We rent inspection equipment to operators of substations, tunnels and process plants. We want a remote-controlled wheeled inspection robot with a lidar and a pan-tilt camera head; hirers treat it roughly, and our yard turns it round between jobs.

1. Volume is 100 a year. Works cost is at most €20,000 each, and tooling at most €40,000 in all.
2. At most 850 mm long, 600 mm wide and 800 mm high with the cameras in any position. It turns round inside a 1 m aisle and passes over objects 45 mm high.
3. At most 50 kg, so that two people can load it. It is also hoisted and towed by the M8 eye bolts that we stock.
4. It has 10 kg to spare for a hirer's own instruments.
5. It drives at 1.2 m/s on the level and climbs 15° ramps, loaded.
6. It runs on 48 V, to suit our chargers, for 6 hours a charge at a mean draw of 150 W.
7. It works outdoors from -20 to 40 °C, sealed to IP54.
8. A zoom camera and a thermal camera look the same way. They pan without end at 30°/s, tilt from straight down to straight up at 15°/s, and hold their aim without power. Rain and frost must not blind them.
9. It carries our stock lidar: 103 mm across, 72 mm high, 0.83 kg, one 1/4-20 thread midway between two 4 mm pins 88.9 mm apart, beams to 15° above and below level. It also carries a four-gas detector.
10. People share the aisles. It stops when either end touches someone, by hand on the robot, by radio, and when the radio link is lost. Stop functions meet PL d of ISO 13849-1.
11. The yard changes a battery or a wheel with hand tools, covers on.

**Design reasoning**

**What the aisle and the ramp ask of the wheels**

I expect the robot to weigh about 54 kg, so 64 kg with its payload, or 157 N a wheel. A 15° ramp takes 64 × 9.81 × sin 15° = 162 N. On 220 mm tyres that is 4.5 N m a wheel.

Turning decides more. A steered axle on a 420 mm wheelbase at 30° of lock follows a radius of 420 / tan 30° = 730 mm, which no 1 m aisle allows. So all four wheels are driven and the two sides run at different speeds. With the wheels 420 mm apart lengthwise and 434 mm across, each must push with 0.70 of its tyre's grip. That is 8.5 N m at a friction of 0.7 and 12.1 N m at 1.

A 200 W, 4000 rpm brushless motor with a 32:1 planetary box gives 0.48 × 32 × 0.91 = 14 N m. At 120 rpm the tyre runs at 1.38 m/s.

**Two long drives across one tub**

Each motor, with gearbox, brake and encoder, is 170 mm long, and opposite wheels share a centre line. Bevel boxes or belts would let the motors lie lengthwise, but they add wear parts to a rental machine. I put the motors back to back. The tub is 274 mm wide, so each gearbox flange sits 35 mm outside its wall, in the bell of a turned aluminium housing. That leaves 4 mm between the encoders.

A kerb drop at three times the static load puts 470 N on a wheel. The dished rim brings the tyre's middle to 28.5 mm from the middle of a double-row 25 × 47 × 16 bearing, which takes most of the wheel's tipping moment, so the gearbox carries mainly torque. Behind the housing flanges, a welded cross web on each side of the axle stiffens the 2 mm wall.

**Steel below, formed plastic above**

The tub is 2 mm S355, laser cut, bent four times and welded to its noses and shelf. In 3 mm aluminium it would be 3 to 4 kg lighter. It would still leave the robot over 50 kg, and it is dearer to weld and easier to dent. The cost aim chose steel; the mass limit overrules it in point 3.

The base plate on the deck and the bracket are 3 mm 5052 aluminium, since in steel they would weigh 2.6 kg more. At three times its weight the 6 kg head bends the bracket's plate with 3 × 59 / 2 × 0.061 = 5.4 N m, or 32 MPa over its 112 mm, a fifth of the sheet's least yield strength of 160 MPa; the weld-softened feet of its legs are still to be worked out. It gives three times as far as steel, so the vibration test in point 8 must be run on this bracket.

The white shell, black deck and red instrument case are 3 mm ABS. An injection mould for the 674 × 488 mm shell could take the whole tooling budget. Vacuum forming needs one simple hollow tool each, and asks for 1.5 to 3° of draft and rounded bevels. ABS grows about 0.08 mm per metre and kelvin more than steel. At the outermost M5 screws through the shell's roof, 286 mm from its middle, 50 K makes 1.1 mm. The 11 mm holes round 8 mm spacers leave 1.5 mm. The lifting sockets, 313 mm out, ask for 1.3 mm. Holes of 15 mm round their 13 mm would leave only 1 mm, and the roof would press on the sockets at the extremes, so the holes are 16 mm and leave 1.5 mm.

The battery lies between the axles with its underside 76 mm above the floor. The motor drivers sit on a shelf above its level, and the computer, radio and safety units on a tray above them. About 50 W goes into the air of the deck. At half its free flow, 19 m³/h, the filtered fan warms that air by 8 K.

**Stopping before someone is hurt**

Each end carries an 8 × 30 mm aluminium bar with a rubber switch edge that yields 18 mm. At 0.15 m/s the robot uses 2 mm to switch, 7 mm in the 45 ms that controller and brakes need, and less than 2 mm of skid. At full speed no edge of this depth is enough, so sensing has to come first.

The lidar looks out from 488 mm. Its lowest beam meets the floor 1.7 m ahead of the bumper, so two range sensors at each end watch the near floor. They look 52° down from 221 mm and see it from 0.11 m ahead of the rubber. The drivers allow more than 0.15 m/s only while the path shows clear.

A bought two-channel safety controller reads the edges, two stop buttons and the radio stop. It removes drive torque and drops the spring brakes.

**Lidar in front, cameras above**

On top of the head the lidar would pan with the cameras. I put it on a perch ahead of the bracket, its top 4 mm below the bracket plate's underside. To the rear, the bracket's legs and gussets, the slip ring's cover and the head's plug then shadow strips of its view, and the plate above and the red case below cut its steeper beams.

The tilt axis stands 100 mm above the bracket plate, because the lowest part of the tilting cameras, the wiper, swings about 90 mm below the axis.

**A head that turns without end and holds without power**

Endless pan needs a slip ring. An 18-way capsule hangs under a hollow spindle, and the wires go on through a hollow tilt shaft to both cameras.

Geared motors with brakes would hold the aim, but they need two more brakes in a small box. A single-start worm of module 0.8 on a 12 mm pitch diameter has a lead angle of atan(0.8/12) = 3.8°. That is below the friction angle of about 5.7° at 0.1, so it locks itself. A 50-tooth bronze wheel and a 2:1 belt put the NEMA 17 stepper at 600 rpm for 36°/s of pan.

About 2.5 kg of cameras, centred 17.5 mm ahead of the tilt axis, asks 0.43 N m. At standstill the stepper gives 0.26 × 2 × 50 × 0.35 = 9 N m. I rate the axes at 3 N m, since steppers lose torque with speed. At a 5 N m peak the worm's thrust is 5 / 0.02 = 250 N, carried by its bearings and a dowel in line with it. A jam at low speed could bring the full 9 N m and 450 N, which the slip hubs in point 8 must prevent.

Both camera housings are cut from one extruded profile and the head body from another. Two dies cost far less than casting tools, and save hollowing out solid blocks.

**Windows that stay clear**

The zoom window has a 2 W clear film heater and a wiper that parks at the view's edge. The thermal camera looks through a 1 mm germanium window, too delicate to wipe. It has a 1 W ring heater and a silicone ring that keeps the warmth from the faceplate.

**Building it and turning it round in the yard**

The tub is welded and coated first. Drives, power parts, battery, bumpers and shell follow, then the tray. The head is built and adjusted on the bench, bolted to its bracket, and lowered on with the deck. Its leads plug into a terminal strip behind the service panel.

In the yard, one M8 screw frees a wheel, which slides out 5 mm below the skirt. Four M5 screws free the battery door, and the pack comes out on its drawer.

**Check against the brief**

1. Cost: not costed, nor is the tooling. The formed covers, shared camera profile and bought drives serve it; the changes below work against it, above all the person detectors of point 10, so it must be costed with them before release.
2. Size: met, at 766 × 512 mm, and about 721 mm high with the cameras tilted up. The turning circle is about 890 mm. The lowest points, the bumper caps, clear 56 mm.
3. Mass: missed, at an estimated 54 kg. With the battery drawer out it is about 45 kg, so the yard loads it in two lifts. A good 4 kg must come out, plus what the other changes add: the tub with all that is welded to it, down to webs and lifting lugs, must become aluminium (but not the lugs' M8 sockets, whose threads the eye bolts would wear out), and a new mass budget must find the rest. The thicker sheet's fits are to be worked out, and so is a new hold for the steel sockets, which can't be welded to aluminium lugs. Each eye bolt is rated 140 kg in a straight lift. So a spreader beam with its hooks 626 mm apart goes out with each robot, since a sling leaning inward at the front would press on the lidar. Towing pulls level, but DIN 580 allows eye bolts at most 45° off their axis, so each end also needs an M8 socket facing outward. The lugs under hoisting and towing are to be tested.
4. Payload: met by the drives and for mounting; the deck frame's strength in a jolt isn't shown and must be worked out. The deck alone gives only narrow flat strips and no fixing points, so a rail with eight M6 threads is welded to the base plate on each side of the bracket. Wire inserts save the threads from wear. Instruments up to 110 mm high pass under the cameras' sweep with about 20 mm to spare; they must leave the deck's stop button free. The rails cut none of the lidar's beams, but instruments will, so its view is to be checked with each one fitted.
5. Speed: met, at 1.38 m/s. Ramp: met on torque, 4.5 of 14 N m; holding on the brakes is to be tested.
6. Supply: 48 V, as asked; the charging socket's plug and voltage have yet to be matched to the chargers. Running time: met by calculation with a new, warm pack, 48 × 20 / 150 = 6.4 h; in frost it is to be tested, but will be missed, as it will with a worn pack: six hours take 900 of 960 Wh, and cold or wear alone costs a lithium pack more than the other 6%. Denser cells must give 900 Wh even when worn and at -20 °C, since hatch and tyres leave the pack's case no room to grow; whether enough of them fit is to be checked.
7. Temperature and IP54: to be tested.
8. Head: met for endless pan, 90° of tilt each way, and 36 and 18°/s by design. Holding under vibration, and clear windows in rain and frost, are to be tested. Straight down, the cameras see only the robot itself; the buyer must say whether that will do. There is no slip clutch, and 35 N on a camera's outer side already makes the 5 N m peak, so each worm wheel needs a slip hub; until then the head must not serve as a handle.
9. Lidar and gas detector: both carried, but the lidar's full view is missed in the rear shadows named above. Whether scans need a second lidar there is an open question to the buyer.
10. Stopping on contact: met by calculation up to 0.15 m/s on the level, to be tested down a ramp, where the robot gains speed before the brakes bite. Missed above 0.15 m/s, where lidar and range sensors without a safety rating must prevent contact. In reverse the lidar sees least. Each end needs a person detector rated PL d for outdoor use, wired to the safety controller, with its range worked out to stop the robot short of contact from full speed down a ramp. None of the changes that points 3, 6, 8 and 10 still ask for is in the model below yet; all of them hold up its release. Buttons, radio stop and link loss are provided. The controller and radio receiver are rated PL d; the whole chain is to be validated.
11. Yard work: met with tyres of nominal size. The door passes between the tyres with only 3 mm a side, so caked mud must come off first. Tyres 6 mm over in diameter would trap it, so their tolerance must be agreed with the maker.

design.py (build123d, millimetres) builds the pieces and their assembly, and ends with product, the parts list, where each made piece names the folder of its shop programs. Its other words: bodies: what moves as one, the first standing still; joins: how the copies of a body hold; joints: a tree, each at 0 in the pose drawn; stops: copies that meet at the end of a range; couples: gears, screws, belts and cables; rolls: how it runs on the floor; cables: drawn only; order: each copy with the way it comes from, and how far; show: about six seconds of the product at work; along: threaded on before the wire is fixed; carries: the load of its use; yearly: how many are made in a year; spec: the ratings, loads, sizes and flows of such a product; drives: what moves each axis; tools: tool points with their payload. Part 1 of 5:

FILE: design.py
"""Four-wheel inspection robot with a lidar and a two-camera pan-tilt head. The front is -y, the robot's left is +x."""
import math

from build123d import *


# ---- Stock
THIN, THIN_BEND = 2, 2  # steel sheet of the chassis, inside radius
THICK, THICK_BEND = 3, 3  # sheet of the lugs and bumper mounts, in steel, and of the bracket and its base plate, in aluminium
ALU, ALU_BEND = 3, 4  # aluminium sheet
STRIP = 0.6  # stainless spring strip
SKIN = 3  # wall of the formed covers
GASKET, SQUEEZED = 1, 0.8  # flat rubber, free and fitted
FOAM, FOAM_SQUEEZED = 3, 2  # closed-cell foam sheet, free and fitted
SPONGE, SPONGE_SQUEEZED = 1.5, 1  # the head's gaskets of thin closed-cell foam, free and in their recess
SPACER = (5.3, 8)  # sleeves that carry the M5 screws' force past foam and ABS
SPACER_GRIP = 7.7  # the tub's gasket keeps its spacers while the shell is off
SHELL_FLOAT = 1.5  # room round each spacer, so that the shell grows and shrinks on the steel tub
SEALANT_D = 13  # the deck's spacers are bedded in soft polyurethane, 30 Shore A, so that the deck grows and shrinks under the aluminium base plate
PITCH = {1.6: 0.35, 3: 0.5, 4: 0.7, 5: 0.8, 6: 1, 8: 1.25}
CLEAR = {1.6: 1.8, 3: 3.4, 4: 4.5, 5: 5.5, 6: 6.6, 8: 9}
CLINCH = {3: (4.2, 6.3, 1.5), 4: (5.4, 7.9, 2), 5: (6.4, 8.7, 2), 6: (8.7, 11, 4)}  # shank, body, height
SUNK = 2.24  # head of an ISO 10642 screw, in diameters
CLINCH_BITE = 0.09
LEAD_IN = 0.5
TIGHT = 0.01  # bearing seats, K7

# ---- Tub
AXLE_Y, AXLE_Z = 210, 110
TUB_X, TUB_FLOOR, TUB_FLANGE = 137, 60, 165
SHELL_TOP = 277
TUB_TOP = SHELL_TOP - SKIN - FOAM_SQUEEZED
TUB_END, NOSE_TIP, NOSE_WALL, NOSE_LIP = 328, 353, 298, 250
SEAL_END = NOSE_LIP + 14  # under the ends of the tray
NOSE_LINE = [(TUB_END, TUB_FLOOR), (TUB_END, 118), (NOSE_TIP, 146), (NOSE_TIP, 170), (NOSE_WALL, 212), (NOSE_WALL, TUB_TOP)]
BOLT_X, FLANGE_HOLE = 152, 6  # the two rows of screws along the body
FRAME_Y = (-150, 60)  # legs of the deck frame
FRAME_FOOT = 26
FRAME_BOLTS = [(s * BOLT_X, y) for y in (FRAME_Y[0] - 15, FRAME_Y[1] + 15) for s in (1, -1)]
TRAY_BOLTS = [(s * BOLT_X, y) for y in (-242, 242) for s in (1, -1)]
PILOT_D, PILOT_L = 5, 16  # pins that place the shell, the tray and the deck frame before their screws go in
TUB_PILOTS = [(s * BOLT_X, sum(FRAME_Y) / 2) for s in (1, -1)]
TRAY_PILOTS = [(s * 120, y) for s, (_, y) in zip((1, -1), FRAME_BOLTS[::2])]
WEB_Y, WEB_H, WEB_TOP, WEB_WAIST = 46, 95, 15, 30  # a cross web on each side of an axle backs the flanges of its wheel housings
GROMMET_HOLE, GROMMET_BORE, GROMMET_BARB, GROMMET_LIP = 12, 8, 1.5, 2
WIDE_GROMMET, GROMMET_ROOM = (20, 15), 28  # its hole passes the plugs; the plates over and under it stand clear
LAMP_WAY = (262, 243)  # y and z of the lamp cables in the side walls
BUMPER_WAY_X, BUMPER_WAY_Z, BUMPER_WAY_D = -120, 71, 10  # the safety edge's cable leaves through the bar, beside the mount
EDGE_WAY = (280, 226)  # y and z where it enters the side wall
SHELF_Z, SHELF_L, SHELF_LIP = 202, 320, 22
FUSE_Y, FUSE_Z, FUSE_BODY, FUSE_BOLT = -58, 150, (32, 42, 25), 30  # in the right wall, its lid outside between the wheels
SHELF_WAY = (-118, FUSE_Y)  # the cables from the fuses

# ---- Under the shell at each end: a lifting socket, and two range sensors that watch the floor
LUG_TOP, LUG_W, LUG_L, LUG_CHEEK, LUG_LIP = 262, 44, 24, (32, 20), (20, 20)  # cheek: its depth at the wall and at the far end; lip: width and depth
LIFT_D, LIFT_FLANGE, LIFT_TOP, LIFT_THREAD = 13, (18, 3), SHELL_TOP + 0.3, 8  # takes an eye bolt DIN 580 M8, 140 kg, for lifting and towing
RANGE_X, RANGE_Z, RANGE_W, RANGE_BACK, RANGE_BOLT = 105, 229, 44, 28, 14
RANGE_EYE, RANGE_FACE, RANGE_TILT = (-8, 22), 22, 22  # its lenses' height and reach from the mounting; it looks from 8 degrees up to 52 down

# ---- Battery drawer
HATCH_W, HATCH_Z = 166, (70, 192)
DOOR_W, DOOR_Z = 194, (64, 200)
DOOR_BOLTS = [(s * 90, z) for z in (86, 178) for s in (1, -1)]
GUIDE_L, GUIDE_W, GUIDE_H, GUIDE_LIP, GUIDE_Y, GUIDE_BOLT = 260, (-10, 30), 12, 8, 62, 90
GUIDE_WALL_L, GUIDE_SLOT, GUIDE_PLAY, GUIDE_OVER = 210, 28, 0.7, 3.5  # the lip reaches over the drawer's side, and keeps it from tipping
GUIDE_LEAD, GUIDE_RAMP = (20, 7), (15, 5)  # the ends lead in sideways, and upward from below the sill
DRAWER_Z = TUB_FLOOR + THIN + GUIDE_H
DRAWER_W, DRAWER_H, DRAWER_BACK = 162, GUIDE_SLOT - 0.5, -108
HEEL_L, HEEL_H = 16, 4  # only the rear end of each side runs under the lip, so that the front can be lifted
CATCH_W, CATCH_ROOT, CATCH_L, CATCH_DROP = 50, 16, 27, 6  # the catch meets the sill after 175 of travel; lifting the handle frees it
DOOR_X = TUB_X + FOAM_SQUEEZED
HANDLE_Z, HANDLE_L, HANDLE_H, HANDLE_D = 115, 120, 58, 10
HANDLE_BOLTS = [(s * HANDLE_L / 2, HANDLE_Z) for s in (1, -1)]
BATTERY_X, BATTERY_W, BATTERY_H = (-110, 132), 152, 112
BATTERY_BOLTS = [(x, s * 36) for x in (-80, 100) for s in (1, -1)]
STRAP_X, STRAP_WELL, STRAP_W = 20, (120, 90, 22), 25  # the pack's carrying strap, over the full drawer's centre of mass
PLUG_Z, PLUG_BOLT = 140, 24  # the pack's blind-mating plug
CHARGE_Z, CHARGE_D, CHARGE_GROMMET = 160, 20, (25, 19)

# ---- Wheel drive: z runs outward from the tub's wall
TYRE_D, TYRE_W, TYRE_BEAD, RIM_W, TREAD = 220, 65, 100, 48, 6  # 2.50-4
TYRE_MID = 80
MOTOR_PILOT, MOTOR_PCD, MOTOR_SHAFT, MOTOR_KEY = 50, 70, 14, 5  # 60 mm planetary flange
MOTOR_Z, MOTOR_SHAFT_L, MOTOR_KEY_L = 35, 30, 22  # the flange stands outside the wall, so that two units of 170 fit back to back
BELL_BORE, BELL_D, BELL_END, BELL_HOLE = 79, 85, 43, 82  # the housing's bell holds the gearbox; the whole drive goes in through the wall's hole
HOUSING_FLANGE, HOUSING_SQUARE, HOUSING_PCD, HOUSING_FOOT = 112, 92, 102, 6
HOUSING_D, HOUSING_L, HOUSING_RECESS = 56, 68, MOTOR_Z + 3.5
WHEEL_BEARING = (25, 47, 16)  # 3005, two rows
WHEEL_SEAL = (30, 40, 7)
BEARING_Z = 43.5
BEARING_END = BEARING_Z + WHEEL_BEARING[2]
BORE_CLIP, SHAFT_CLIP = (49.5, 1.85, 1.75), (23.9, 1.3, 1.2)  # DIN 472 and 471: groove, its width, ring
AXLE_START, AXLE_BORE_END, AXLE_TAP, HUB_BORE = 39, 68.5, 17, 20
AXLE_KEYWAY, AXLE_RELIEF = (AXLE_START, 64), (19, 67.5)  # the keyway runs out in an undercut
RIM_FLANGE, RIM_LIP, RIM_BORE, RIM_WEB, RIM_COVER_WEB = 121, 3, 93, 8, 4
HUB_D, HUB_END, HUB_KEY, HUB_KEY_L = 38, 16, 6, 20
AXLE_END = TYRE_MID + HUB_END - 0.5
HUB_KEY_Z = TYRE_MID + 3.5
RIM_BOLT_R, RIM_WINDOW_R, RIM_WINDOW, SPOKES = 29, 35, 20, 5
VALVE_SLOT, VALVE_DEEP = 10, 14
CAP_H, CAP_SEAT, CAP_BORE = 16, 6, 14

# ---- Bumpers: the rear one is like the front one
BUMPER_Z, BUMPER_H, BAR_T = 73, 30, 8
EDGE_DEEP, EDGE_WALL, EDGE_R = 22, 2, 7  # the safety edge gives 18
EDGE_RETURN, EDGE_HEEL = 22, 2  # it runs on round each end of the bar, and switches there too
BUMPER_Y = NOSE_TIP + BAR_T / 2  # middle of the bar
BAR_STRAIGHT, BAR_R, BAR_SWEEP, BAR_TAIL = 120, 380, 14, 15
MOUNT_W, MOUNT_TOP, MOUNT_BOLT_X, MOUNT_BOLT_Z = 230, 113, 90, 103
BAR_BOLT_X, BAR_BOLT_Z = 80, 69
END_CAP_L, END_CAP_WALL = 18, 2  # soft, and on the rubber alone

# ---- Formed covers: width, length, height, front and rear corners, bevel across and down, draft, blend
SHELL = (488, 674, 52, (22, 22), 14, 13, 2, 6)
DECK = (416, 536, 116, (33, 33), 23, 17, 1.5, 4)
CASE = (234, 306, 44, (42, 18), 9, 9, 3, 4)
DECK_Y, CASE_Y = -11, 55
SHELL_Z = SHELL_TOP - SHELL[2]
APRON = (172, 136, 24)  # in the middle of the front skirt: its width above and below, and its depth
SHELL_OPENING = (256, 340, 12)  # under the tray: the shell stays on when the drives' electrics are serviced
RIM_GAP = 0.5  # under the red case's trimmed rim
TAPE_W, TAPE, TAPE_SQUEEZED = 6, 4, 2.5  # sealing tape under the deck's rim
DECK_Z = SHELL_TOP + TAPE_SQUEEZED
DECK_TOP = DECK_Z + DECK[2]
PLUG_Y, PLUG_D, PLUG_HEAD = 313, 16, 19  # a blanking screw closes each lifting socket, and covers its hole wherever the shell has grown to
SKIRT_BOLT_Z = 250  # a screw in the middle of each end holds the skirt to the lifting lug
LAMP_X, LAMP_Z, LAMP_L, LAMP_H, LAMP_DEEP, LAMP_BOLT, LAMP_STUB, LAMP_SOCKET = 196, 243, 70, 30, 11, 22, 9, 8
CLIP_Y, CLIP_Z, CLIP_DEEP = -243, 257, 8  # a screw in each skirt holds the clip of a head lamp's cable
CASE_BOLT_Y, CASE_BOLT_Z = 178, 20
TRAY_WINDOW, TRAY_WINDOW_Y = (216, 110, 10), 45  # over the chassis board and its plugs
FRAME_ARCH = (216, 88, 12)  # the deck frame's legs are open below, and lift off the harness
TRUNK_WAY, SAFETY_WAY, SAFETY_WAY_D = (-58, 34), (-60, -150), 30  # harness from the tub to the deck
TOP_STOP_AT = (-160, 190)  # a second stop button stands upright on the deck
AERIAL, AERIAL_Y, AERIAL_Z = (20, 80, 1.5), 214, 332  # inside the deck's ABS sides, outboard of all metal
LIDAR_WAY, HEAD_CABLE_WAY, DETECTOR_WAY = (-36, -119), (-80, -119), (0, 72)

# ---- Service panel in the deck's rear wall
PANEL_Z, PANEL_W, PANEL_H, PANEL_RIM, PANEL_R = 328, 336, 84, 10, 4
PANEL_OPENING = (PANEL_W - 2 * PANEL_RIM, PANEL_H - 2 * PANEL_RIM, PANEL_R)
PANEL_BOLTS = [(k * (PANEL_W - PANEL_RIM) / 4, s * (PANEL_H - PANEL_RIM) / 2) for k in range(-2, 3) for s in (1, -1)]
BUTTONS_X, BUTTON_HOLE = (-55, -5, 30, 65), 22.3  # stop, reset, brake release, main switch
FAN_X, FAN_W, FAN_T, FAN_BORE, FAN_HUB = 122, 60, 25, 57, 31  # air comes in on the left, passes the computer and leaves on the right
FAN_BOLTS = [(a * 25, b * 25) for a in (1, -1) for b in (1, -1)]
FILTER_W, FILTER_T, MAT_T = 64, 14, 10

# ---- Bracket
BASE_TOP = DECK_TOP + THICK
CASE_Z = BASE_TOP + RIM_GAP
BASE_X, BASE_FRONT, BASE_CORNER = 164, -143, 18
BASE_BOLTS = [(s * BOLT_X, y) for y in (-89, 33) for s in (1, -1)]
FRONT_BOLT = (0, -131)  # under the visor, so its screw comes from below
BRACKET_X, BRACKET_TOP, BRACKET_Y, BRACKET_CORNER = 124, 529, (-189, 27), 46
LEG_FRONT, LEAN = -85, 15
LEG_WINDOW = (-30, 4, 20, 16)  # its edges at the top, the rails above and below
SPARE_HOLES = [(s * 64, -140) for s in (1, -1)]
GUSSET_H, GUSSET_TOE = 104, 16
TONGUE_X, TONGUE_END, TAB_W, TAB_H = 100, 195, 24, 28  # under the red case
RAIL, RAIL_AT = (28, 96, 10), (146, -28)  # for the hirer's instruments, outside the bracket's legs and between the base plate's screws
RAIL_TAPS = [(s * 8, y) for y in (-36, -12, 12, 36) for s in (1, -1)]
BASE_WINDOWS = [((0, 45), 150, 80), *[((s * 72, -46), 52, 72) for s in (1, -1)]]
LIDAR_Y, LIDAR_Z, LIDAR_D, LIDAR_H, LIDAR_PINS = -237, 450, 103, 72, 88.9
PERCH_W, RISER = 114, 60
DETECTOR_Y, DETECTOR_BOLT = 135, 60

# ---- Head: the origin lies on the pan axis, heights are from the floor
PAN_Y, TILT_Z = -56, 629
FOOT_W, FOOT_T, FOOT_BOLT, PLINTH, PLINTH_R, FOOT_TOP = 120, 6, 52, (92, 82), 12, 568
FOOT_R, PLINTH_BLEND = 5, 2
FOOT_BORE, FOOT_COUNTERBORE, HEAD_WAY = 46, (8, 5.5), 68
WELL_D, WELL_SLOPE, DRAIN = 68, 30, 4  # the wet room under the head; its slope leads the spindle's O-ring in
SPINDLE_Z, SPINDLE_FLANGE, SPINDLE_FOOT, SPINDLE_BOLT_R, SPINDLE_TOP = 540, 66, 10, 28.5, 608
SPINDLE_GROOVE, SPINDLE_TAPS = (63.6, 4.5, 6.5), (5.6, 4.5)  # an O-ring 63 x 1.5 below the drains and blind threads keep rain from the slip ring
SHAFT_D, SHAFT_BORE, SHAFT_KEY, SHAFT_KEY_L = 17, 9.5, 4, 10  # the key is a size small, for the hollow shafts' wall
HEAD_BEARING = (17, 30, 7)  # 6903
PAN_SEAL, TILT_SEAL = (20, 35, 7), (17, 30, 7)
PAN_BEARING_Z = (561, 579)
SLIP_BOLT_R, SLIP_L, SLIP_PIN = 17.5, 33, 1.5
CUP_Z, CUP_D, CUP_BORE, CUP_FLOOR, CUP_SPIGOT, CUP_GROOVE = 488, 40, 34, 6, 6, (43.6, 2, 4)  # the slip ring's cover; its groove takes an O-ring 43 x 1.5
M12_NECK, M12_THREAD, M12_FLANGE, M12_DROP, M12_ARM = 16, 8, 4, 19, 28  # the head's socket and angled plug, IEC 61076-2-101
BODY_W, BODY_L, BODY_R, BODY_SIDE, BODY_WALL = 108, 114, 4, 7, 3.5
BODY_Z, FLOOR_T, LID_Z, LID_T, LID_BEVEL, LID_POCKET = 570, 6, 670, 9, 6, 6
LID_COUNTERBORE = (6.2, 5.5)
LID_POCKETS, LID_TAP, BODY_TAP = [(0, 66, 96, 5), (-27, 94, 40, 5)], 5.5, 8  # y, width, length, corner: room for the tilt pulleys
FLOOR_TOP = BODY_Z + FLOOR_T
BODY_BOLT_X = (BODY_W - BODY_SIDE) / 2
LID_BOLTS = [(s * BODY_BOLT_X, y) for y in (-50, 14) for s in (1, -1)]
FLOOR_BOLTS = [(s * BODY_BOLT_X, y) for y in (-50, 50) for s in (1, -1)]
BODY_RECESS = (BODY_W - 2, BODY_L - 2, 5)  # holds each gasket inside a metal rim, on which floor and lid are screwed tight
FLOOR_DOWELS, FLOOR_DOWEL, FLOOR_DOWEL_Z = [(s * BODY_BOLT_X, 25) for s in (1, -1)], (3, 10), BODY_Z + 2  # carry the pan torque
FLOOR_SLOT = (3.6, 3.04)  # the floor takes the second dowel in a slot that points at the first, so that their distance may scatter
PAN_HUB_Z, PAN_HUB_NOSE, PAN_HUB_FLANGE, PAN_HUB_T, PAN_HUB_D, PAN_HUB_WAIST, PAN_HUB_BOLT_R = 553, 42, 58, 4, 38, 26, 25
DRIVER_D, DRIVER_BORE, DRIVER_SLIT, DRIVER_ARM, DRIVER_REACH, DRIVER_BOLT = 8.8, 6.5, 2, 2.5, 32, -43
TILT_CAP_X, TILT_CAP_D, TILT_CAP_FLANGE, TILT_CAP_T, TILT_CAP_BOLT_R = 40, 35, 52, 3, 21.5
TILT_CLIP = (16.2, 1.1, 1)  # DIN 471
TILT_END, TILT_FLAT, TILT_FLAT_L, TILT_WINDOW = 70, 8, 7, (-31, 14, 8)  # window: middle, length, width
TIE_Z, TIE_BAND, TIE_ROOM = 653.5, (2.5, 1), (2.8, 4.3)  # a tie binds the three leads of the tilt shaft just under the thermal camera's plug
TILT_SLACK = (-12, 643)  # x and z: beyond the tie their slack lies between the steppers, out of reach of the worm wheel
HEAD_BOARD, HEAD_BOARD_Y, BOARD_INSET, BOARD_T = (88, 56), 20, 5, 1.6
HEAD_BOARD_HOLES = [(a * (HEAD_BOARD[0] / 2 - BOARD_INSET), b * (HEAD_BOARD[1] / 2 - BOARD_INSET)) for a in (1, -1) for b in (1, -1)]
HEAD_BOARD_BOLTS = [(x, HEAD_BOARD_Y + y) for x, y in HEAD_BOARD_HOLES]

# ---- Worm drive, the same for pan and tilt: x along the worm, y toward the wheel, z toward the motor
MODULE, TEETH, WORM_PD, WORM_L, WORM_NECK, BACKLASH = 0.8, 50, 12, 16, 9.8, 0.03
WORM_LEAD = math.pi * MODULE
CENTRES = (MODULE * TEETH + WORM_PD) / 2
WHEEL_FACE, WHEEL_BOSS, WHEEL_HUB, WHEEL_HUB_END, WHEEL_SET_Z = 8, (20, 2), 26, 10.5, 8.2
WORM_BEARING = (8, 16, 5)  # 688
WORM_SHIM = (12, 15.9, 0.5)  # picked so that the worm's bearings just lose their play: its thrust, 250 N at most, meets metal both ways
WHEEL_RIM = 42.4  # over the horns of the wheel's throat
BLOCK_X, BLOCK_Y, BLOCK_Z, BLOCK_GAP, BLOCK_BACK, BLOCK_BASE, BLOCK_SCALLOP = (-25, 22), (-18, 11), (-16, 11), 16, -9, -9, 20.5
BLOCK_R, BLOCK_EYE, BLOCK_TAPS = 3.5, 12, (6.5, 10, 6)  # threads for the motor plate, the wall and the reader
WORM_SHOULDER = (-BLOCK_GAP, BLOCK_X[1] - WORM_BEARING[2])
BLOCK_BOLTS = [(x, -13.5) for x in (9, -20)]
DOWEL_AT, DOWEL_D, DOWEL_L, DOWEL_DEEP = (-20.5, 0), 4, 10, 4  # in line with the worm, whose thrust it takes
MESH_HOLE, MESH_COUNTERBORE = 5, (9, 2.5)  # the block swings on its dowel, 0.3 each way at the worm, which sets the mesh
PLATE_BOLTS = [(-13.5, 6), (-13.5, -11), (6, -11.5)]
READER_BOLTS = [(-20, -13), (-13.5, -13.5)]
PULLEY_TEETH, BELT_PITCH, BELT_TEETH, BELT_W = (40, 20), 2, 70, 6
PULLEY_X, PULLEY_L, PULLEY_HUB = 29, 16, 7
MOTOR_AT = (-5, 39.2)
STEPPER, STEPPER_L, STEPPER_BOLT, STEPPER_PILOT, TENSION = 42.3, 34, 31, 22, 2  # NEMA 17
PLATE_W, PLATE_Z, RETAINER = 42, (-15.5, 60), 13.5
RING_D, RING_T = 38, 2

# ---- Cameras: the origin is the middle of the face, z points forward, y up
CAMERA_X, CAMERA_FRONT, CAMERA_W, CAMERA_H, CAMERA_L, CAMERA_R, CAMERA_WALL, SEAT_WALL = 102, 74, 84, 86, 113, 10, 3, 2.5
FACE_T, FACE_PLAY, FACE_BOLT_Z, CORD, CORD_Z, CORD_GROOVE = 10, 0.1, 4.5, 1.5, 7.8, (2, 1.05)  # the O-ring lies inside the screws
MOUTH_STEP, MOUTH_DEEP, MOUTH_SLOPE, MOUTH_EDGE = 0.4, 6.2, 30, 0.3  # the seat's wider mouth lets the O-ring pass the screw holes unsqueezed
FACE_TAP, BRIDGE_TAP, GLUE = 7, 6.8, 0.2
FACE_SEAT = (CAMERA_W - 2 * SEAT_WALL, CAMERA_H - 2 * SEAT_WALL, CAMERA_R - SEAT_WALL)
FACE_W, FACE_H, FACE_R = FACE_SEAT[0] - 2 * FACE_PLAY, FACE_SEAT[1] - 2 * FACE_PLAY, FACE_SEAT[2] - FACE_PLAY
LENS_Y, WINDOW_D, WINDOW_T, APERTURE = -2, 52, 2, 46
THERMAL_MOUTH, THERMAL_EYE, THERMAL_WINDOW, MIC_Y, MIC_D = 19, 11, 20, 29, 4
THERMAL_NECK, THERMAL_SEAT, GERMANIUM_T = 14, (21, 8.2), 1  # the germanium lies on a silicone ring with air round it, clear of the lens, and keeps its heater's warmth
ZOOM_LENS, THERMAL_LENS = (44, 38, -4, 3), (16, 7, -5.3, 0.3)  # barrel, glass, front, recess; the thermal lens's widest rays are 10 across in the eye
SENSOR_AT, SENSOR_D, FILL_AT, FILL_D = (-16, 33.5), 8, (-33, -24), 7
SLED_W, SLED_L, SLED_T, SLED_Z = 40, 50, 12, -50
SLED_BOLTS = [(a * 14, SLED_Z + b * 18) for a in (1, -1) for b in (1, -1)]
SIDE_HUB_D, SIDE_HUB_T, SIDE_HUB_PILOT, SIDE_HUB_NOSE, SIDE_HUB_BOLT_R = 44, 8, 24, 5, 17
HUB_GROOVE = (19.3, -3.5, -1.5)  # for an O-ring 17 x 1.5 on the tilt shaft
BACK_POCKET, BACK_DEEP, DESICCANT = (64, 56, 6), 7, (56, 44, 6)
ZOOM_HEATER, THERMAL_HEATER = (45.5, 0.2), (13, 20, 0.3)  # a clear film on the glass, a foil ring on the germanium
HOOD_X, HOOD_TOP, HOOD_SKIRT, HOOD_R, HOOD_T, HOOD_L, HOOD_WELL, HOOD_BOLT = (-40, 50), 49, 18, 12, 2, 121, (30, 13), 6
WIPER_AT, WIPER_SHAFT, WIPER_COLLAR, WIPER_BACK, WIPER_FLAT, WIPER_RANGE = (17, 34), 6, 9, -20.5, 2.3, 90
ARM_Z, ARM_T, ARM_W, ARM_EYE, ARM_OFFSET, ARM_L = 8, STRIP, 7, 11, 9, 60
BLADE_L, BLADE_PIVOT, BLADE_PIN, BLADE_PRESS = 53, (23.5, 5.8), 1.5, 0.6  # the arm is a leaf spring, and presses the blade's middle with 1 N
WIPER_GROOVE, WIPER_GROOVE_Z = (4.4, 1.4), -4  # for an O-ring 4.5 x 1
WIPER_SOCKET, WIPER_TAP = (3.05, 8), 6.5  # for the motor's shaft and the arm's screw
BRIDGE_H, BRIDGE_BOLT, BRIDGE_W, BRIDGE_FLOOR, N20_BOLT, N20_L = 14, 11, 11, 1.5, 4.5, 32

# ---- Electrics: x, y, then the case's length, width and height
DRIVERS = [(0, s * 108) for s in (-1, 1)]
DRIVER_CASE, CONVERTER_CASE, CONTACTOR_CASE = (150, 84, 36), (64, 58, 28), (44, 40, 36)
CONVERTER_24, CONTACTOR_AT = (80, -33), (-40, -36)
CHASSIS_BOARD, CHASSIS_BOARD_AT, STANDOFF_H = (170, 64), (35, 32), 8
CHASSIS_BOARD_HOLES = [(a * (CHASSIS_BOARD[0] / 2 - BOARD_INSET), b * (CHASSIS_BOARD[1] / 2 - BOARD_INSET)) for a in (1, 0, -1) for b in (1, -1)]
CHASSIS_BOARD_BOLTS = [(CHASSIS_BOARD_AT[0] + x, CHASSIS_BOARD_AT[1] + y) for x, y in CHASSIS_BOARD_HOLES]
CHASSIS_SOCKETS = {name: (x, y) for y, names in (
    (-26, ("front right brake", "front right lamp", "precharge", "contactor", "front range", "front driver", "supply", "front left brake", "front left lamp")),
    (26, ("rear right brake", "rear right lamp", "release", "head", "rear range", "rear driver", "computer", "rear left brake", "rear left lamp")))
    for name, x in zip(names, (-69, -57, -42, -25, -11, 14, 32, 50, 66))} | {"safety": (-28, 8)}
HEAD_SOCKETS = {"supply": (29.5, -23.5), "run": (21.5, -23.5), "zoom line": (13, -23.5), "thermal line": (4.5, -23.5), "thermal": (-5, -23.5), "zoom": (-15.5, -23.5), "wiper": (-27, -23.5),
                "tilt motor": (30, 13), "tilt encoder": (30, -3), "pan motor": (-30, 13), "pan encoder": (-30, -3)}
COMPUTER_AT, COMPUTER_CASE = (50, -75), (140, 110, 52)
SWITCH_AT, RADIO_AT, NETWORK_CASE = (-75, 140), (75, 140), (90, 60, 26)
CONVERTER_12, IMU_AT, IMU_CASE = (-90, -90), (0, -205), (36, 36, 18)
TERMINALS_AT, TERMINALS_CASE = (0, 200), (170, 24, 16)
SAFETY_AT, RECEIVER_AT, SAFETY_CASE = (-88, -215), (88, -215), (80, 56, 30)
DETECTOR_CASE = (2 * DETECTOR_BOLT - 14, 70, 30)
EAR, EAR_T = 7, 3  # the units' screw flanges
TRAY_Y = (-266, 250)
TRAY_TOP = SHELL_TOP + ALU

UP, DOWN = (Align.CENTER, Align.CENTER, Align.MIN), (Align.CENTER, Align.CENTER, Align.MAX)
X, Y, Z = Vector(1, 0, 0), Vector(0, 1, 0), Vector(0, 0, 1)


# ======== Features that many pieces share
def tan(degrees):
    return math.tan(math.radians(degrees))


def ring_of(radius, count, start=0):
    return [(radius * math.cos(math.radians(start + k * 360 / count)), radius * math.sin(math.radians(start + k * 360 / count))) for k in range(count)]


def facing(point, way, x_way=None):
    """A place whose z axis points along way."""
    return Plane(point, x_dir=x_way, z_dir=way).location


def outline(points, plane=Plane.XY, radius=0):
    with BuildSketch(plane) as sketch:
        with BuildLine():
            Polyline(*points, close=True)
        make_face()
        if radius:
            fillet(sketch.vertices(), radius)
    return sketch.sketch


def turned(profile):
    """Revolves a half section of (diameter, z) about z."""
    revolve(outline([(d / 2, z) for d, z in profile], Plane.XZ), Axis.Z)


def folded(line, thickness, radius, plane):
    """The section of a bent sheet: one face follows line, the metal lies to its left."""
    corners = [Vector(*p) for p in line]
    ways = [(b - a).normalized() for a, b in zip(corners, corners[1:])]
    lefts = [Z.cross(w) for w in ways]
    pairs = zip([lefts[0], *lefts], [*lefts, lefts[-1]])
    other = [p + (a + b) * (thickness / (1 + a.dot(b))) for p, (a, b) in zip(corners, pairs)]
    with BuildSketch(plane) as sketch:
        with BuildLine():
            Polyline(*corners, *other[::-1], close=True)
        make_face()
        for k in range(1, len(corners) - 1):
            inner, outer = (other[k], corners[k]) if ways[k - 1].cross(ways[k]).Z > 0 else (corners[k], other[k])
            fillet(sketch.vertices().sort_by_distance(inner)[0], radius)
            fillet(sketch.vertices().sort_by_distance(outer)[0], radius + thickness)
    return sketch.sketch


def drill(places, diameter, depth):
    with Locations(*places):
        Cylinder(diameter / 2, depth, align=DOWN, mode=Mode.SUBTRACT)


def tap(places, size, depth):
    """A blind thread, drilled three pitches deeper."""
    drill(places, size, depth)
    drill(places, size - PITCH[size], depth + 3 * PITCH[size])


def countersink(places, size, depth):
    drill(places, CLEAR[size], depth)
    with Locations(*places):
        Cone(CLEAR[size] / 2, SUNK * size / 2, (SUNK * size - CLEAR[size]) / 2, align=DOWN, mode=Mode.SUBTRACT)


def seat(places, diameter, depth):
    """A bore with a lead-in."""
    drill(places, diameter, depth)
    with Locations(*places):
        Cone(diameter / 2, diameter / 2 + LEAD_IN, LEAD_IN, align=DOWN, mode=Mode.SUBTRACT)


def block(x, y, z, mode=Mode.ADD):
    """A box from and to on each axis."""
    with Locations((sum(x) / 2, sum(y) / 2, sum(z) / 2)):
        Box(abs(x[1] - x[0]), abs(y[1] - y[0]), abs(z[1] - z[0]), mode=mode)


def rod(diameter, z, mode=Mode.ADD, at=(0, 0)):
    with Locations((*at, min(z))):
        Cylinder(diameter / 2, abs(z[1] - z[0]), align=UP, mode=mode)


def pad(width, length, radius, z, mode=Mode.ADD, at=(0, 0)):
    """A rounded rectangle, extruded from and to along z."""
    with BuildSketch(Plane.XY.offset(min(z))) as sketch:
        with Locations(at):
            RectangleRounded(width, length, radius)
    extrude(sketch.sketch, abs(z[1] - z[0]), mode=mode)


def slot(place, length, width, depth):
    """A round-ended slot along the place's x axis."""
    with BuildSketch(Plane(place)) as sketch:
        SlotOverall(length, width)
    extrude(sketch.sketch, -depth, mode=Mode.SUBTRACT)


KEY_DEPTH = {4: (2.5, 1.8), 5: (3, 2.3), 6: (3.5, 2.8)}  # DIN 6885: in the shaft, in the hub


def key_seat(diameter, key, length, z):
    slot(facing((diameter / 2, 0, z), X, Z), length, key, KEY_DEPTH[key][0])


def keyway(diameter, key, z):
    block((0, diameter / 2 + KEY_DEPTH[key][1]), (-key / 2, key / 2), z, Mode.SUBTRACT)


def ear_holes(at, case, count=2):
    """Where the screws of a flanged unit stand."""
    rows = (0,) if count == 2 else (case[1] / 2 - 12, 12 - case[1] / 2)
    return [(at[0] + s * (case[0] / 2 + EAR), at[1] + y) for s in (1, -1) for y in rows]


SHELF_BOLTS = [p for at in DRIVERS for p in ear_holes(at, DRIVER_CASE, 4)] + ear_holes(CONVERTER_24, CONVERTER_CASE) + ear_holes(CONTACTOR_AT, CONTACTOR_CASE)
UNIT_BOLTS = ear_holes(COMPUTER_AT, COMPUTER_CASE, 4) + [p for unit in ((SWITCH_AT, NETWORK_CASE), (RADIO_AT, NETWORK_CASE), (CONVERTER_12, CONVERTER_CASE), (IMU_AT, IMU_CASE),
                                                                        (TERMINALS_AT, TERMINALS_CASE), (SAFETY_AT, SAFETY_CASE), (RECEIVER_AT, SAFETY_CASE)) for p in ear_holes(*unit)]
DETECTOR_BOLTS = ear_holes((0, DETECTOR_Y), DETECTOR_CASE)


def wall_place(cover, bottom, middle, way, along, z):
    """A place on the drafted outside wall of a formed cover, which faces way; along runs across that wall."""
    half = (cover[0] if abs(way.X) else cover[1]) / 2 - (z - bottom) * tan(cover[6])
    side = Y if abs(way.X) else X
    return facing(Y * middle + way * half + side * along + Z * z, way + Z * tan(cover[6]), side)


LAMP_PLACES = [wall_place(SHELL, SHELL_Z, 0, Y * end, s * LAMP_X, LAMP_Z) for end in (-1, 1) for s in (1, -1)]
CLIP_PLACES = [wall_place(SHELL, SHELL_Z, 0, X * s, CLIP_Y, CLIP_Z) * Rot(0, 0, 90 - 90 * s) for s in (1, -1)]
SKIRT_PLACES = [wall_place(SHELL, SHELL_Z, 0, Y * end, 0, SKIRT_BOLT_Z) for end in (-1, 1)]
RANGE_PLACES = [facing((s * RANGE_X, NOSE_WALL, RANGE_Z), Y, -X) for s in (1, -1)]
AERIAL_PLACES = [wall_place(DECK, DECK_Z, DECK_Y, X * s, end * AERIAL_Y, AERIAL_Z) * Pos(0, 0, -SKIN) for end in (-1, 1) for s in (1, -1)]
FUSE_PLACE = facing((-TUB_X, FUSE_Y, FUSE_Z), -X, -Y)
FUSE_BOLTS = [FUSE_PLACE * Pos(0, s * FUSE_BOLT) for s in (1, -1)]
PANEL_SEAT = wall_place(DECK, DECK_Z, DECK_Y, Y, 0, PANEL_Z)
PANEL_FACE = PANEL_SEAT * Pos(0, 0, SQUEEZED + ALU)
BUTTON_PLACES = STOP_PLACE, RESET_PLACE, RELEASE_PLACE, POWER_PLACE = [PANEL_FACE * Pos(x, 0) for x in BUTTONS_X]
STOP_PLACES = [STOP_PLACE, Pos(*TOP_STOP_AT, DECK_TOP)]
FILTER_PLACES = [PANEL_FACE * Pos(s * FAN_X, 0) for s in (1, -1)]
CASE_PLACES = [wall_place(CASE, CASE_Z, 0, X * s, CASE_BOLT_Y, BASE_TOP + CASE_BOLT_Z) for s in (1, -1)] + [wall_place(CASE, CASE_Z, CASE_Y, Y, 0, BASE_TOP + CASE_BOLT_Z)]
VENT_PLACES = [wall_place(CASE, CASE_Z, CASE_Y, Y, s * x, BASE_TOP + CASE_BOLT_Z) for x in (30, 45, 60) for s in (1, -1)]  # for the gas detector


# ======== Chassis
def make_tub():
    half = [(TUB_FLANGE, TUB_TOP - THIN), (TUB_X, TUB_TOP - THIN), (TUB_X, TUB_FLOOR)]
    with BuildPart() as tub:
        extrude(folded([(-x, z) for x, z in half] + half[::-1], THIN, THIN_BEND, Plane.XZ), NOSE_TIP, both=True)
        extrude(outline(NOSE_LINE + [(-y, z) for y, z in NOSE_LINE[::-1]], Plane.YZ), TUB_FLANGE, both=True, mode=Mode.INTERSECT)
        for side in (1, -1):
            def wall(points):
                return [facing((side * TUB_X, y, z), X * side) for y, z in points]
            for y in (-AXLE_Y, AXLE_Y):
                drill(wall([(y, AXLE_Z)]), BELL_HOLE, THIN)
                drill(wall([(y + u, AXLE_Z + v) for u, v in ring_of(HOUSING_PCD / 2, 4, 45)]), CLINCH[5][0], THIN)
            drill(wall([(s * LAMP_WAY[0], LAMP_WAY[1]) for s in (1, -1)] + [(-side * EDGE_WAY[0], EDGE_WAY[1])]), GROMMET_HOLE, THIN)
        with BuildSketch(Plane.YZ.offset(TUB_X)):  # battery hatch
            with Locations((0, sum(HATCH_Z) / 2)):
                RectangleRounded(HATCH_W, HATCH_Z[1] - HATCH_Z[0], 2)
        extrude(amount=-THIN, mode=Mode.SUBTRACT)
        drill([facing((TUB_X, y, z), X) for y, z in DOOR_BOLTS], CLINCH[5][0], THIN)
        drill([facing((-TUB_X, s * PLUG_BOLT, PLUG_Z), -X) for s in (1, -1)], CLEAR[4], THIN)
        drill([(a * GUIDE_BOLT, b * GUIDE_Y, TUB_FLOOR + THIN) for a in (1, -1) for b in (1, -1)], CLEAR[4], THIN)
        with BuildSketch(Plane(FUSE_PLACE)):
            RectangleRounded(FUSE_BODY[0] + 1, FUSE_BODY[1] + 1, 3)
        extrude(amount=-THIN, mode=Mode.SUBTRACT)
        drill(FUSE_BOLTS, CLINCH[4][0], THIN)
        drill([(*p, TUB_TOP) for p in FRAME_BOLTS], FLANGE_HOLE, THIN)
        drill([(*p, TUB_TOP) for p in TRAY_BOLTS], CLINCH[5][0], THIN)
        drill([(*p, TUB_TOP) for p in TUB_PILOTS], PILOT_D, THIN)
    return tub.part


def make_cross_web():
    x, corner = TUB_X - THIN, 2 * THIN_BEND
    half = [(x - corner, 0), (x, corner), (x, WEB_H), (x - WEB_TOP, WEB_H), (x - WEB_TOP - WEB_H + WEB_WAIST, WEB_WAIST)]
    with BuildPart() as web:
        extrude(outline(half + [(-u, v) for u, v in half[::-1]]), THIN / 2, both=True)
    return web.part


def make_nose():
    inside = TUB_X - THIN
    with BuildPart() as nose:
        extrude(folded([(TUB_END, TUB_FLOOR + THIN), *NOSE_LINE[1:], (NOSE_LIP, TUB_TOP)], THIN, THIN_BEND, Plane.YZ), inside, both=True)
        chamfer(nose.edges().filter_by(Axis.Y).group_by(Axis.Z)[0], THIN_BEND)  # clears the tub's bends
        drill([facing((s * MOUNT_BOLT_X, TUB_END, MOUNT_BOLT_Z), Y) for s in (1, -1)], CLINCH[6][0], THIN)
        drill(RANGE_PLACES, LAMP_STUB + 1, THIN)
        drill([p * Pos(s * RANGE_BOLT, 0) for p in RANGE_PLACES for s in (1, -1)], CLEAR[4], THIN)
    return nose.part


def make_lifting_lug():
    """Its cheeks and roof are welded to the nose; its lip backs the shell's skirt."""
    x, end, (deep, shallow), (lip, drop) = LUG_W / 2, NOSE_WALL + LUG_L, LUG_CHEEK, LUG_LIP
    skirt = [(SHELL[1] / 2 - SKIN - 0.15 - (z - SHELL_Z) * tan(SHELL[6]), z) for z in (LUG_TOP - drop, LUG_TOP)]
    with BuildPart() as lug:
        extrude(folded([(x, LUG_TOP - deep), (x, LUG_TOP), (-x, LUG_TOP), (-x, LUG_TOP - deep)], THICK, THICK_BEND, Plane.XZ.offset(-NOSE_WALL)), LUG_L, dir=Y)
        extrude(outline([(NOSE_WALL, LUG_TOP), (NOSE_WALL, LUG_TOP - deep), (end, LUG_TOP - shallow), (end, LUG_TOP)], Plane.YZ), x, both=True, mode=Mode.INTERSECT)
        extrude(folded([*skirt, (NOSE_WALL, LUG_TOP)], THICK, THICK_BEND, Plane.YZ), lip / 2, both=True)
        drill([(0, PLUG_Y, LUG_TOP)], LIFT_D + 0.2, THICK)
        drill([SKIRT_PLACES[1] * Pos(0, 0, -SKIN)], 3, THICK + 1)
    return lug.part


def make_lifting_socket():
    """Its flange bears under the lug's roof."""
    (flange, t), top, c = LIFT_FLANGE, LIFT_TOP - LUG_TOP + THICK, LEAD_IN
    with BuildPart() as socket:
        turned([(LIFT_THREAD, -t), (flange, -t), (flange, 0), (LIFT_D, 0), (LIFT_D, top - c), (LIFT_D - 2 * c, top), (LIFT_THREAD, top)])
    return socket.part


def make_shelf():
    x, z = TUB_X - THIN, SHELF_Z - THIN
    with BuildPart() as shelf:
        extrude(folded([(-x, z + SHELF_LIP), (-x, z), (x, z), (x, z + SHELF_LIP)], THIN, THIN_BEND, Plane.XZ), SHELF_L / 2, both=True)
        drill([(*p, SHELF_Z) for p in SHELF_BOLTS], CLINCH[4][0], THIN)
        drill([(*p, SHELF_Z) for p in CHASSIS_BOARD_BOLTS], 4.2, THIN)
        drill([(*SHELF_WAY, SHELF_Z)], WIDE_GROMMET[0], THIN)
        for at in DRIVERS:  # air to the drivers' base plates
            pad(DRIVER_CASE[0] - 30, DRIVER_CASE[1] - 30, 10, (z, SHELF_Z), Mode.SUBTRACT, at)
    return shelf.part


def make_tub_gasket():
    with BuildPart() as gasket:
        pad(2 * TUB_FLANGE, 2 * SEAL_END, 4, (0, FOAM))
        pad(2 * (TUB_X + THIN), 2 * NOSE_LIP, 4, (0, FOAM), Mode.SUBTRACT)
        drill([(*p, FOAM) for p in FRAME_BOLTS + TRAY_BOLTS], SPACER_GRIP, FOAM)
        drill([(*p, FOAM) for p in TUB_PILOTS], PILOT_D, FOAM)
    return gasket.part


GUIDE_SIDE = DRAWER_W / 2 + GUIDE_PLAY - GUIDE_Y  # the face that steers the drawer onto its plug
GUIDE_TOP = GUIDE_H + GUIDE_SLOT + GUIDE_LIP


def guide_lip(beyond=0):
    """The edge of the lip, flared at both ends."""
    y, x, (run, flare) = DRAWER_W / 2 - GUIDE_OVER - GUIDE_Y, GUIDE_WALL_L / 2, GUIDE_LEAD
    end = y + flare * (run + beyond) / run
    return [(-x - beyond, end), (run - x, y), (x - run, y), (x + beyond, end)]


def make_guide():
    x, wall, (run, drop) = GUIDE_L / 2, GUIDE_WALL_L / 2, GUIDE_RAMP
    half = [(x, 0), (x, GUIDE_H - drop), (x - run, GUIDE_H)]
    with BuildPart() as guide:
        extrude(outline(half + [(-u, z) for u, z in half[::-1]], Plane.XZ.offset(-GUIDE_W[0])), GUIDE_W[1] - GUIDE_W[0], dir=Y)
        extrude(outline(guide_lip() + [(wall, GUIDE_W[1]), (-wall, GUIDE_W[1])], Plane.XY.offset(GUIDE_H)), GUIDE_TOP - GUIDE_H, dir=Z)
        block((-x, x), (GUIDE_W[0], GUIDE_SIDE), (GUIDE_H, GUIDE_H + GUIDE_SLOT), Mode.SUBTRACT)
        drill([(s * GUIDE_BOLT, 0, GUIDE_H) for s in (1, -1)], 4, GUIDE_H)
    return guide.part


def make_drawer():
    x, y, top = DRAWER_BACK, DRAWER_W / 2, DRAWER_Z + DRAWER_H
    with BuildPart() as drawer:
        extrude(folded([(-y, top), (-y, DRAWER_Z), (y, DRAWER_Z), (y, top)], THIN, THIN_BEND, Plane.YZ.offset(x)), DOOR_X - x, dir=X)
        side = [(x, DRAWER_Z), (DOOR_X, DRAWER_Z), (DOOR_X, top - HEEL_H), (x + HEEL_L, top - HEEL_H), (x + HEEL_L - HEEL_H, top), (x + HEEL_H, top), (x, top - HEEL_H)]
        extrude(outline(side, Plane.XZ), y, both=True, mode=Mode.INTERSECT)
        drill([(*p, DRAWER_Z + THIN) for p in BATTERY_BOLTS], CLEAR[4], THIN)
    return drawer.part


def make_drawer_catch():
    """A sprung tongue under the pack's rear screws: it ducks over the sill on the way in."""
    bolt, knee = BATTERY_BOLTS[0][1], CATCH_ROOT / 2 + 5
    with BuildPart() as catch:
        pad(CATCH_ROOT, 2 * bolt + CATCH_ROOT, 3, (0, STRIP))
        extrude(folded([(0, 0), (knee, 0), (knee + CATCH_L, -CATCH_DROP)], STRIP, 5 * STRIP, Plane.XZ), CATCH_W / 2, both=True)
        drill([(0, s * bolt, STRIP) for s in (1, -1)], CLEAR[4], STRIP)
    return catch.part


def make_door():
    with BuildPart() as door:
        pad(DOOR_W, DOOR_Z[1] - DOOR_Z[0], 8, (0, THIN), at=(0, sum(DOOR_Z) / 2))
        drill([(*p, THIN) for p in DOOR_BOLTS], CLEAR[5], THIN)
        drill([(*p, THIN) for p in HANDLE_BOLTS], CLEAR[5], THIN)
        drill([(0, CHARGE_Z, THIN)], CHARGE_GROMMET[0], THIN)
    return door.part


def make_door_gasket():
    with BuildPart() as gasket:
        pad(DOOR_W, DOOR_Z[1] - DOOR_Z[0], 8, (0, FOAM), at=(0, sum(DOOR_Z) / 2))
        pad(HATCH_W, HATCH_Z[1] - HATCH_Z[0], 2, (0, FOAM), Mode.SUBTRACT, (0, sum(HATCH_Z) / 2))
        drill([(*p, FOAM) for p in DOOR_BOLTS], SPACER[1], FOAM)
    return gasket.part


# ======== Wheel drive
def housing_bore():
    bore, groove, c = WHEEL_BEARING[1] - TIGHT, BEARING_Z - BORE_CLIP[1], LEAD_IN
    return [(BELL_BORE + c, -THIN), (BELL_BORE, c - THIN), (BELL_BORE, MOTOR_Z), (MOTOR_PILOT + 2 * c, MOTOR_Z), (MOTOR_PILOT, MOTOR_Z + c), (MOTOR_PILOT, HOUSING_RECESS),
            (bore + 2 * c, HOUSING_RECESS), (bore, HOUSING_RECESS + c), (bore, groove), (BORE_CLIP[0], groove), (BORE_CLIP[0], BEARING_Z), (bore, BEARING_Z), (bore, BEARING_END),
            (WHEEL_SEAL[1], BEARING_END), (WHEEL_SEAL[1], HOUSING_L - c), (WHEEL_SEAL[1] + 2 * c, HOUSING_L)]


def make_bearing_housing():
    c, spigot = LEAD_IN, BELL_HOLE - 0.3
    outside = [(HOUSING_D - 4 * c, HOUSING_L), (HOUSING_D, HOUSING_L - 2 * c), (HOUSING_D, BELL_END), (BELL_D - 4 * c, BELL_END), (BELL_D, BELL_END - 2 * c),
               (BELL_D, HOUSING_FOOT + 2 * c), (BELL_D + 4 * c, HOUSING_FOOT), (HOUSING_FLANGE, HOUSING_FOOT), (HOUSING_FLANGE, 0), (spigot, 0), (spigot, c - THIN), (spigot - c, -THIN)]
    with BuildPart() as housing:
        turned(housing_bore() + outside)
        Box(HOUSING_SQUARE, HOUSING_SQUARE, 3 * HOUSING_L, mode=Mode.INTERSECT)
        drill([(*p, HOUSING_FOOT) for p in ring_of(HOUSING_PCD / 2, 4, 45)], CLEAR[5], HOUSING_FOOT)
        drill([(*p, BELL_END) for p in ring_of(MOTOR_PCD / 2, 4, 45)], CLEAR[5], BELL_END - MOTOR_Z)
    return housing.part

def make_axle():
    d, collar, c, groove, shoulder = WHEEL_BEARING[0] + TIGHT, WHEEL_SEAL[0], LEAD_IN, BEARING_Z - SHAFT_CLIP[1], TYRE_MID - RIM_WEB
    slip = HUB_BORE - 0.03  # the wheel comes off by hand
    with BuildPart() as axle:
        turned([(0, AXLE_BORE_END), (MOTOR_SHAFT, AXLE_BORE_END), (MOTOR_SHAFT, AXLE_RELIEF[1]), AXLE_RELIEF, (AXLE_RELIEF[0], AXLE_KEYWAY[1]), (MOTOR_SHAFT, AXLE_KEYWAY[1]),
                (MOTOR_SHAFT, AXLE_START + c), (MOTOR_SHAFT + 2 * c, AXLE_START), (d - 2 * c, AXLE_START), (d, AXLE_START + c),
                (d, groove), (SHAFT_CLIP[0], groove), (SHAFT_CLIP[0], BEARING_Z), (d, BEARING_Z), (d, BEARING_END), (collar, BEARING_END),
                (collar, shoulder - 2), (collar - 1, shoulder), (slip, shoulder), (slip, AXLE_END - c), (slip - 2 * c, AXLE_END), (0, AXLE_END)])
        keyway(MOTOR_SHAFT, MOTOR_KEY, AXLE_KEYWAY)
        key_seat(HUB_BORE, HUB_KEY, HUB_KEY_L, HUB_KEY_Z)
        tap([(0, 0, AXLE_END)], 8, AXLE_TAP)
    return axle.part


def rim_half(web):
    """From the parting face round the tyre's seat to the floor of the dish."""
    edge, c = RIM_W / 2 + RIM_LIP, LEAD_IN
    return [(TYRE_BEAD - 2 * c, 0), (TYRE_BEAD, c), (TYRE_BEAD, RIM_W / 2), (RIM_FLANGE - 2 * c, RIM_W / 2), (RIM_FLANGE, RIM_W / 2 + c), (RIM_FLANGE, edge - c),
            (RIM_FLANGE - 2 * c, edge), (RIM_BORE + 4, edge), (RIM_BORE, edge - 2), (RIM_BORE, web)]


def make_inner_rim():
    d, c = HUB_BORE, LEAD_IN
    with BuildPart() as rim:
        turned([(u, -z) for u, z in rim_half(RIM_WEB)] + [(d + 2 * c, -RIM_WEB), (d, c - RIM_WEB), (d, HUB_END), (HUB_D - 0.05 - 2 * c, HUB_END), (HUB_D - 0.05, HUB_END - c), (HUB_D - 0.05, 0)])
        keyway(d, HUB_KEY, (-RIM_WEB, HUB_END))
        drill([(*p, 0) for p in ring_of(RIM_BOLT_R, SPOKES, 180 / SPOKES)], 5, RIM_WEB)
        drill([(*p, 0) for p in ring_of(RIM_WINDOW_R, SPOKES)], RIM_WINDOW, RIM_WEB)
    return rim.part


def make_outer_rim():
    with BuildPart() as rim:
        turned(rim_half(RIM_COVER_WEB) + [(HUB_D, RIM_COVER_WEB), (HUB_D, LEAD_IN), (HUB_D + 2 * LEAD_IN, 0)])
        drill([(*p, RIM_COVER_WEB) for p in ring_of(RIM_BOLT_R, SPOKES, 180 / SPOKES)], CLEAR[5], RIM_COVER_WEB)
        drill([(*p, RIM_COVER_WEB) for p in ring_of(RIM_WINDOW_R, SPOKES)], RIM_WINDOW, RIM_COVER_WEB)
        block((RIM_WINDOW_R, TYRE_BEAD / 2 + 1), (-VALVE_SLOT / 2, VALVE_SLOT / 2), (0, VALVE_DEEP), Mode.SUBTRACT)
    return rim.part


def make_hub_cap():
    with BuildPart() as cap:
        turned([(CLEAR[8], 0), (HUB_D, 0), (HUB_D, CAP_H - 4), (HUB_D - 8, CAP_H), (CAP_BORE, CAP_H), (CAP_BORE, CAP_SEAT), (CLEAR[8], CAP_SEAT)])
    return cap.part


# ======== Bumper: drawn for the rear, y outward from the bar's middle
BAR_END = Pos(BAR_STRAIGHT, -BAR_R) * Rot(0, 0, -BAR_SWEEP) * Pos(BAR_TAIL, BAR_R)


def bumper_line():
    knee, end = (BAR_END * Pos(-BAR_TAIL, 0)).position, BAR_END.position
    with BuildLine() as line:
        Line((-BAR_STRAIGHT, 0), (BAR_STRAIGHT, 0))
        for s in (1, -1):
            TangentArc((s * BAR_STRAIGHT, 0), (s * knee.X, knee.Y), tangent=(s, 0))
            Line((s * knee.X, knee.Y), (s * end.X, end.Y))
    return line.wire()


BAR_TAPS = [facing((s * BAR_BOLT_X, -BAR_T / 2, BAR_BOLT_Z - BUMPER_Z), -Y) for s in (1, -1)]
BAR_WAY = facing((BUMPER_WAY_X, -BAR_T / 2 - THICK, BUMPER_WAY_Z - BUMPER_Z), -Y)
BAR_TIPS = [Rot(0, turn, 0) * BAR_END * facing((0, 0, 0), X, Y) for turn in (0, 180)]
BAR_SECTION = Plane(BAR_TIPS[0])


def make_bumper_bar():
    with BuildPart() as bar:
        with BuildSketch(BAR_SECTION):
            Rectangle(BAR_T, BUMPER_H)
        sweep(path=bumper_line())
        drill(BAR_TAPS, 5, BAR_T)
        drill([BAR_WAY], BUMPER_WAY_D, BAR_T + 2 * THICK)
    return bar.part


def edge_section(plane, back, grow=0, heel=0):
    """The rubber's outline from back to its rounded front, grown all round."""
    front = BAR_T / 2 + EDGE_DEEP
    with BuildSketch(plane) as section:
        with Locations(((back + front) / 2, 0)):
            Rectangle(front - back + 2 * grow, BUMPER_H + 2 * grow)
        fillet(section.vertices().group_by(Axis.X)[-1], EDGE_R + grow)
        if heel:
            fillet(section.vertices().group_by(Axis.X)[0], heel + grow)
    return section.sketch


def make_safety_edge():
    with BuildPart() as edge:
        sweep(edge_section(BAR_SECTION, BAR_T / 2), bumper_line())
        sweep(edge_section(BAR_SECTION, BAR_T / 2, -EDGE_WALL), bumper_line(), mode=Mode.SUBTRACT)
        for tip in map(Plane, BAR_TIPS):
            extrude(edge_section(tip, -BAR_T / 2, heel=EDGE_HEEL), EDGE_RETURN)
            extrude(edge_section(tip, BAR_T / 2, -EDGE_WALL), EDGE_WALL, mode=Mode.SUBTRACT)
            extrude(edge_section(tip.offset(EDGE_WALL), -BAR_T / 2, -EDGE_WALL), EDGE_RETURN - 2 * EDGE_WALL, mode=Mode.SUBTRACT)
        with Locations(BAR_WAY):  # the cable's moulded sleeve
            Cylinder(BUMPER_WAY_D / 2 - 1, THICK + BAR_T + EDGE_WALL / 2, align=DOWN)
        drill([BAR_WAY], 4.2, THICK + BAR_T)
    return edge.part


def make_bumper_cap():
    mouth, play = Plane.XY.offset(END_CAP_WALL - END_CAP_L), GLUE / 2
    with BuildPart() as cap:
        extrude(edge_section(mouth, -BAR_T / 2, END_CAP_WALL + play, EDGE_HEEL), END_CAP_L)
        fillet(cap.edges().group_by(Axis.Z)[-1], END_CAP_WALL)
        extrude(edge_section(mouth, -BAR_T / 2, play, EDGE_HEEL), END_CAP_L - END_CAP_WALL, mode=Mode.SUBTRACT)
    return cap.part
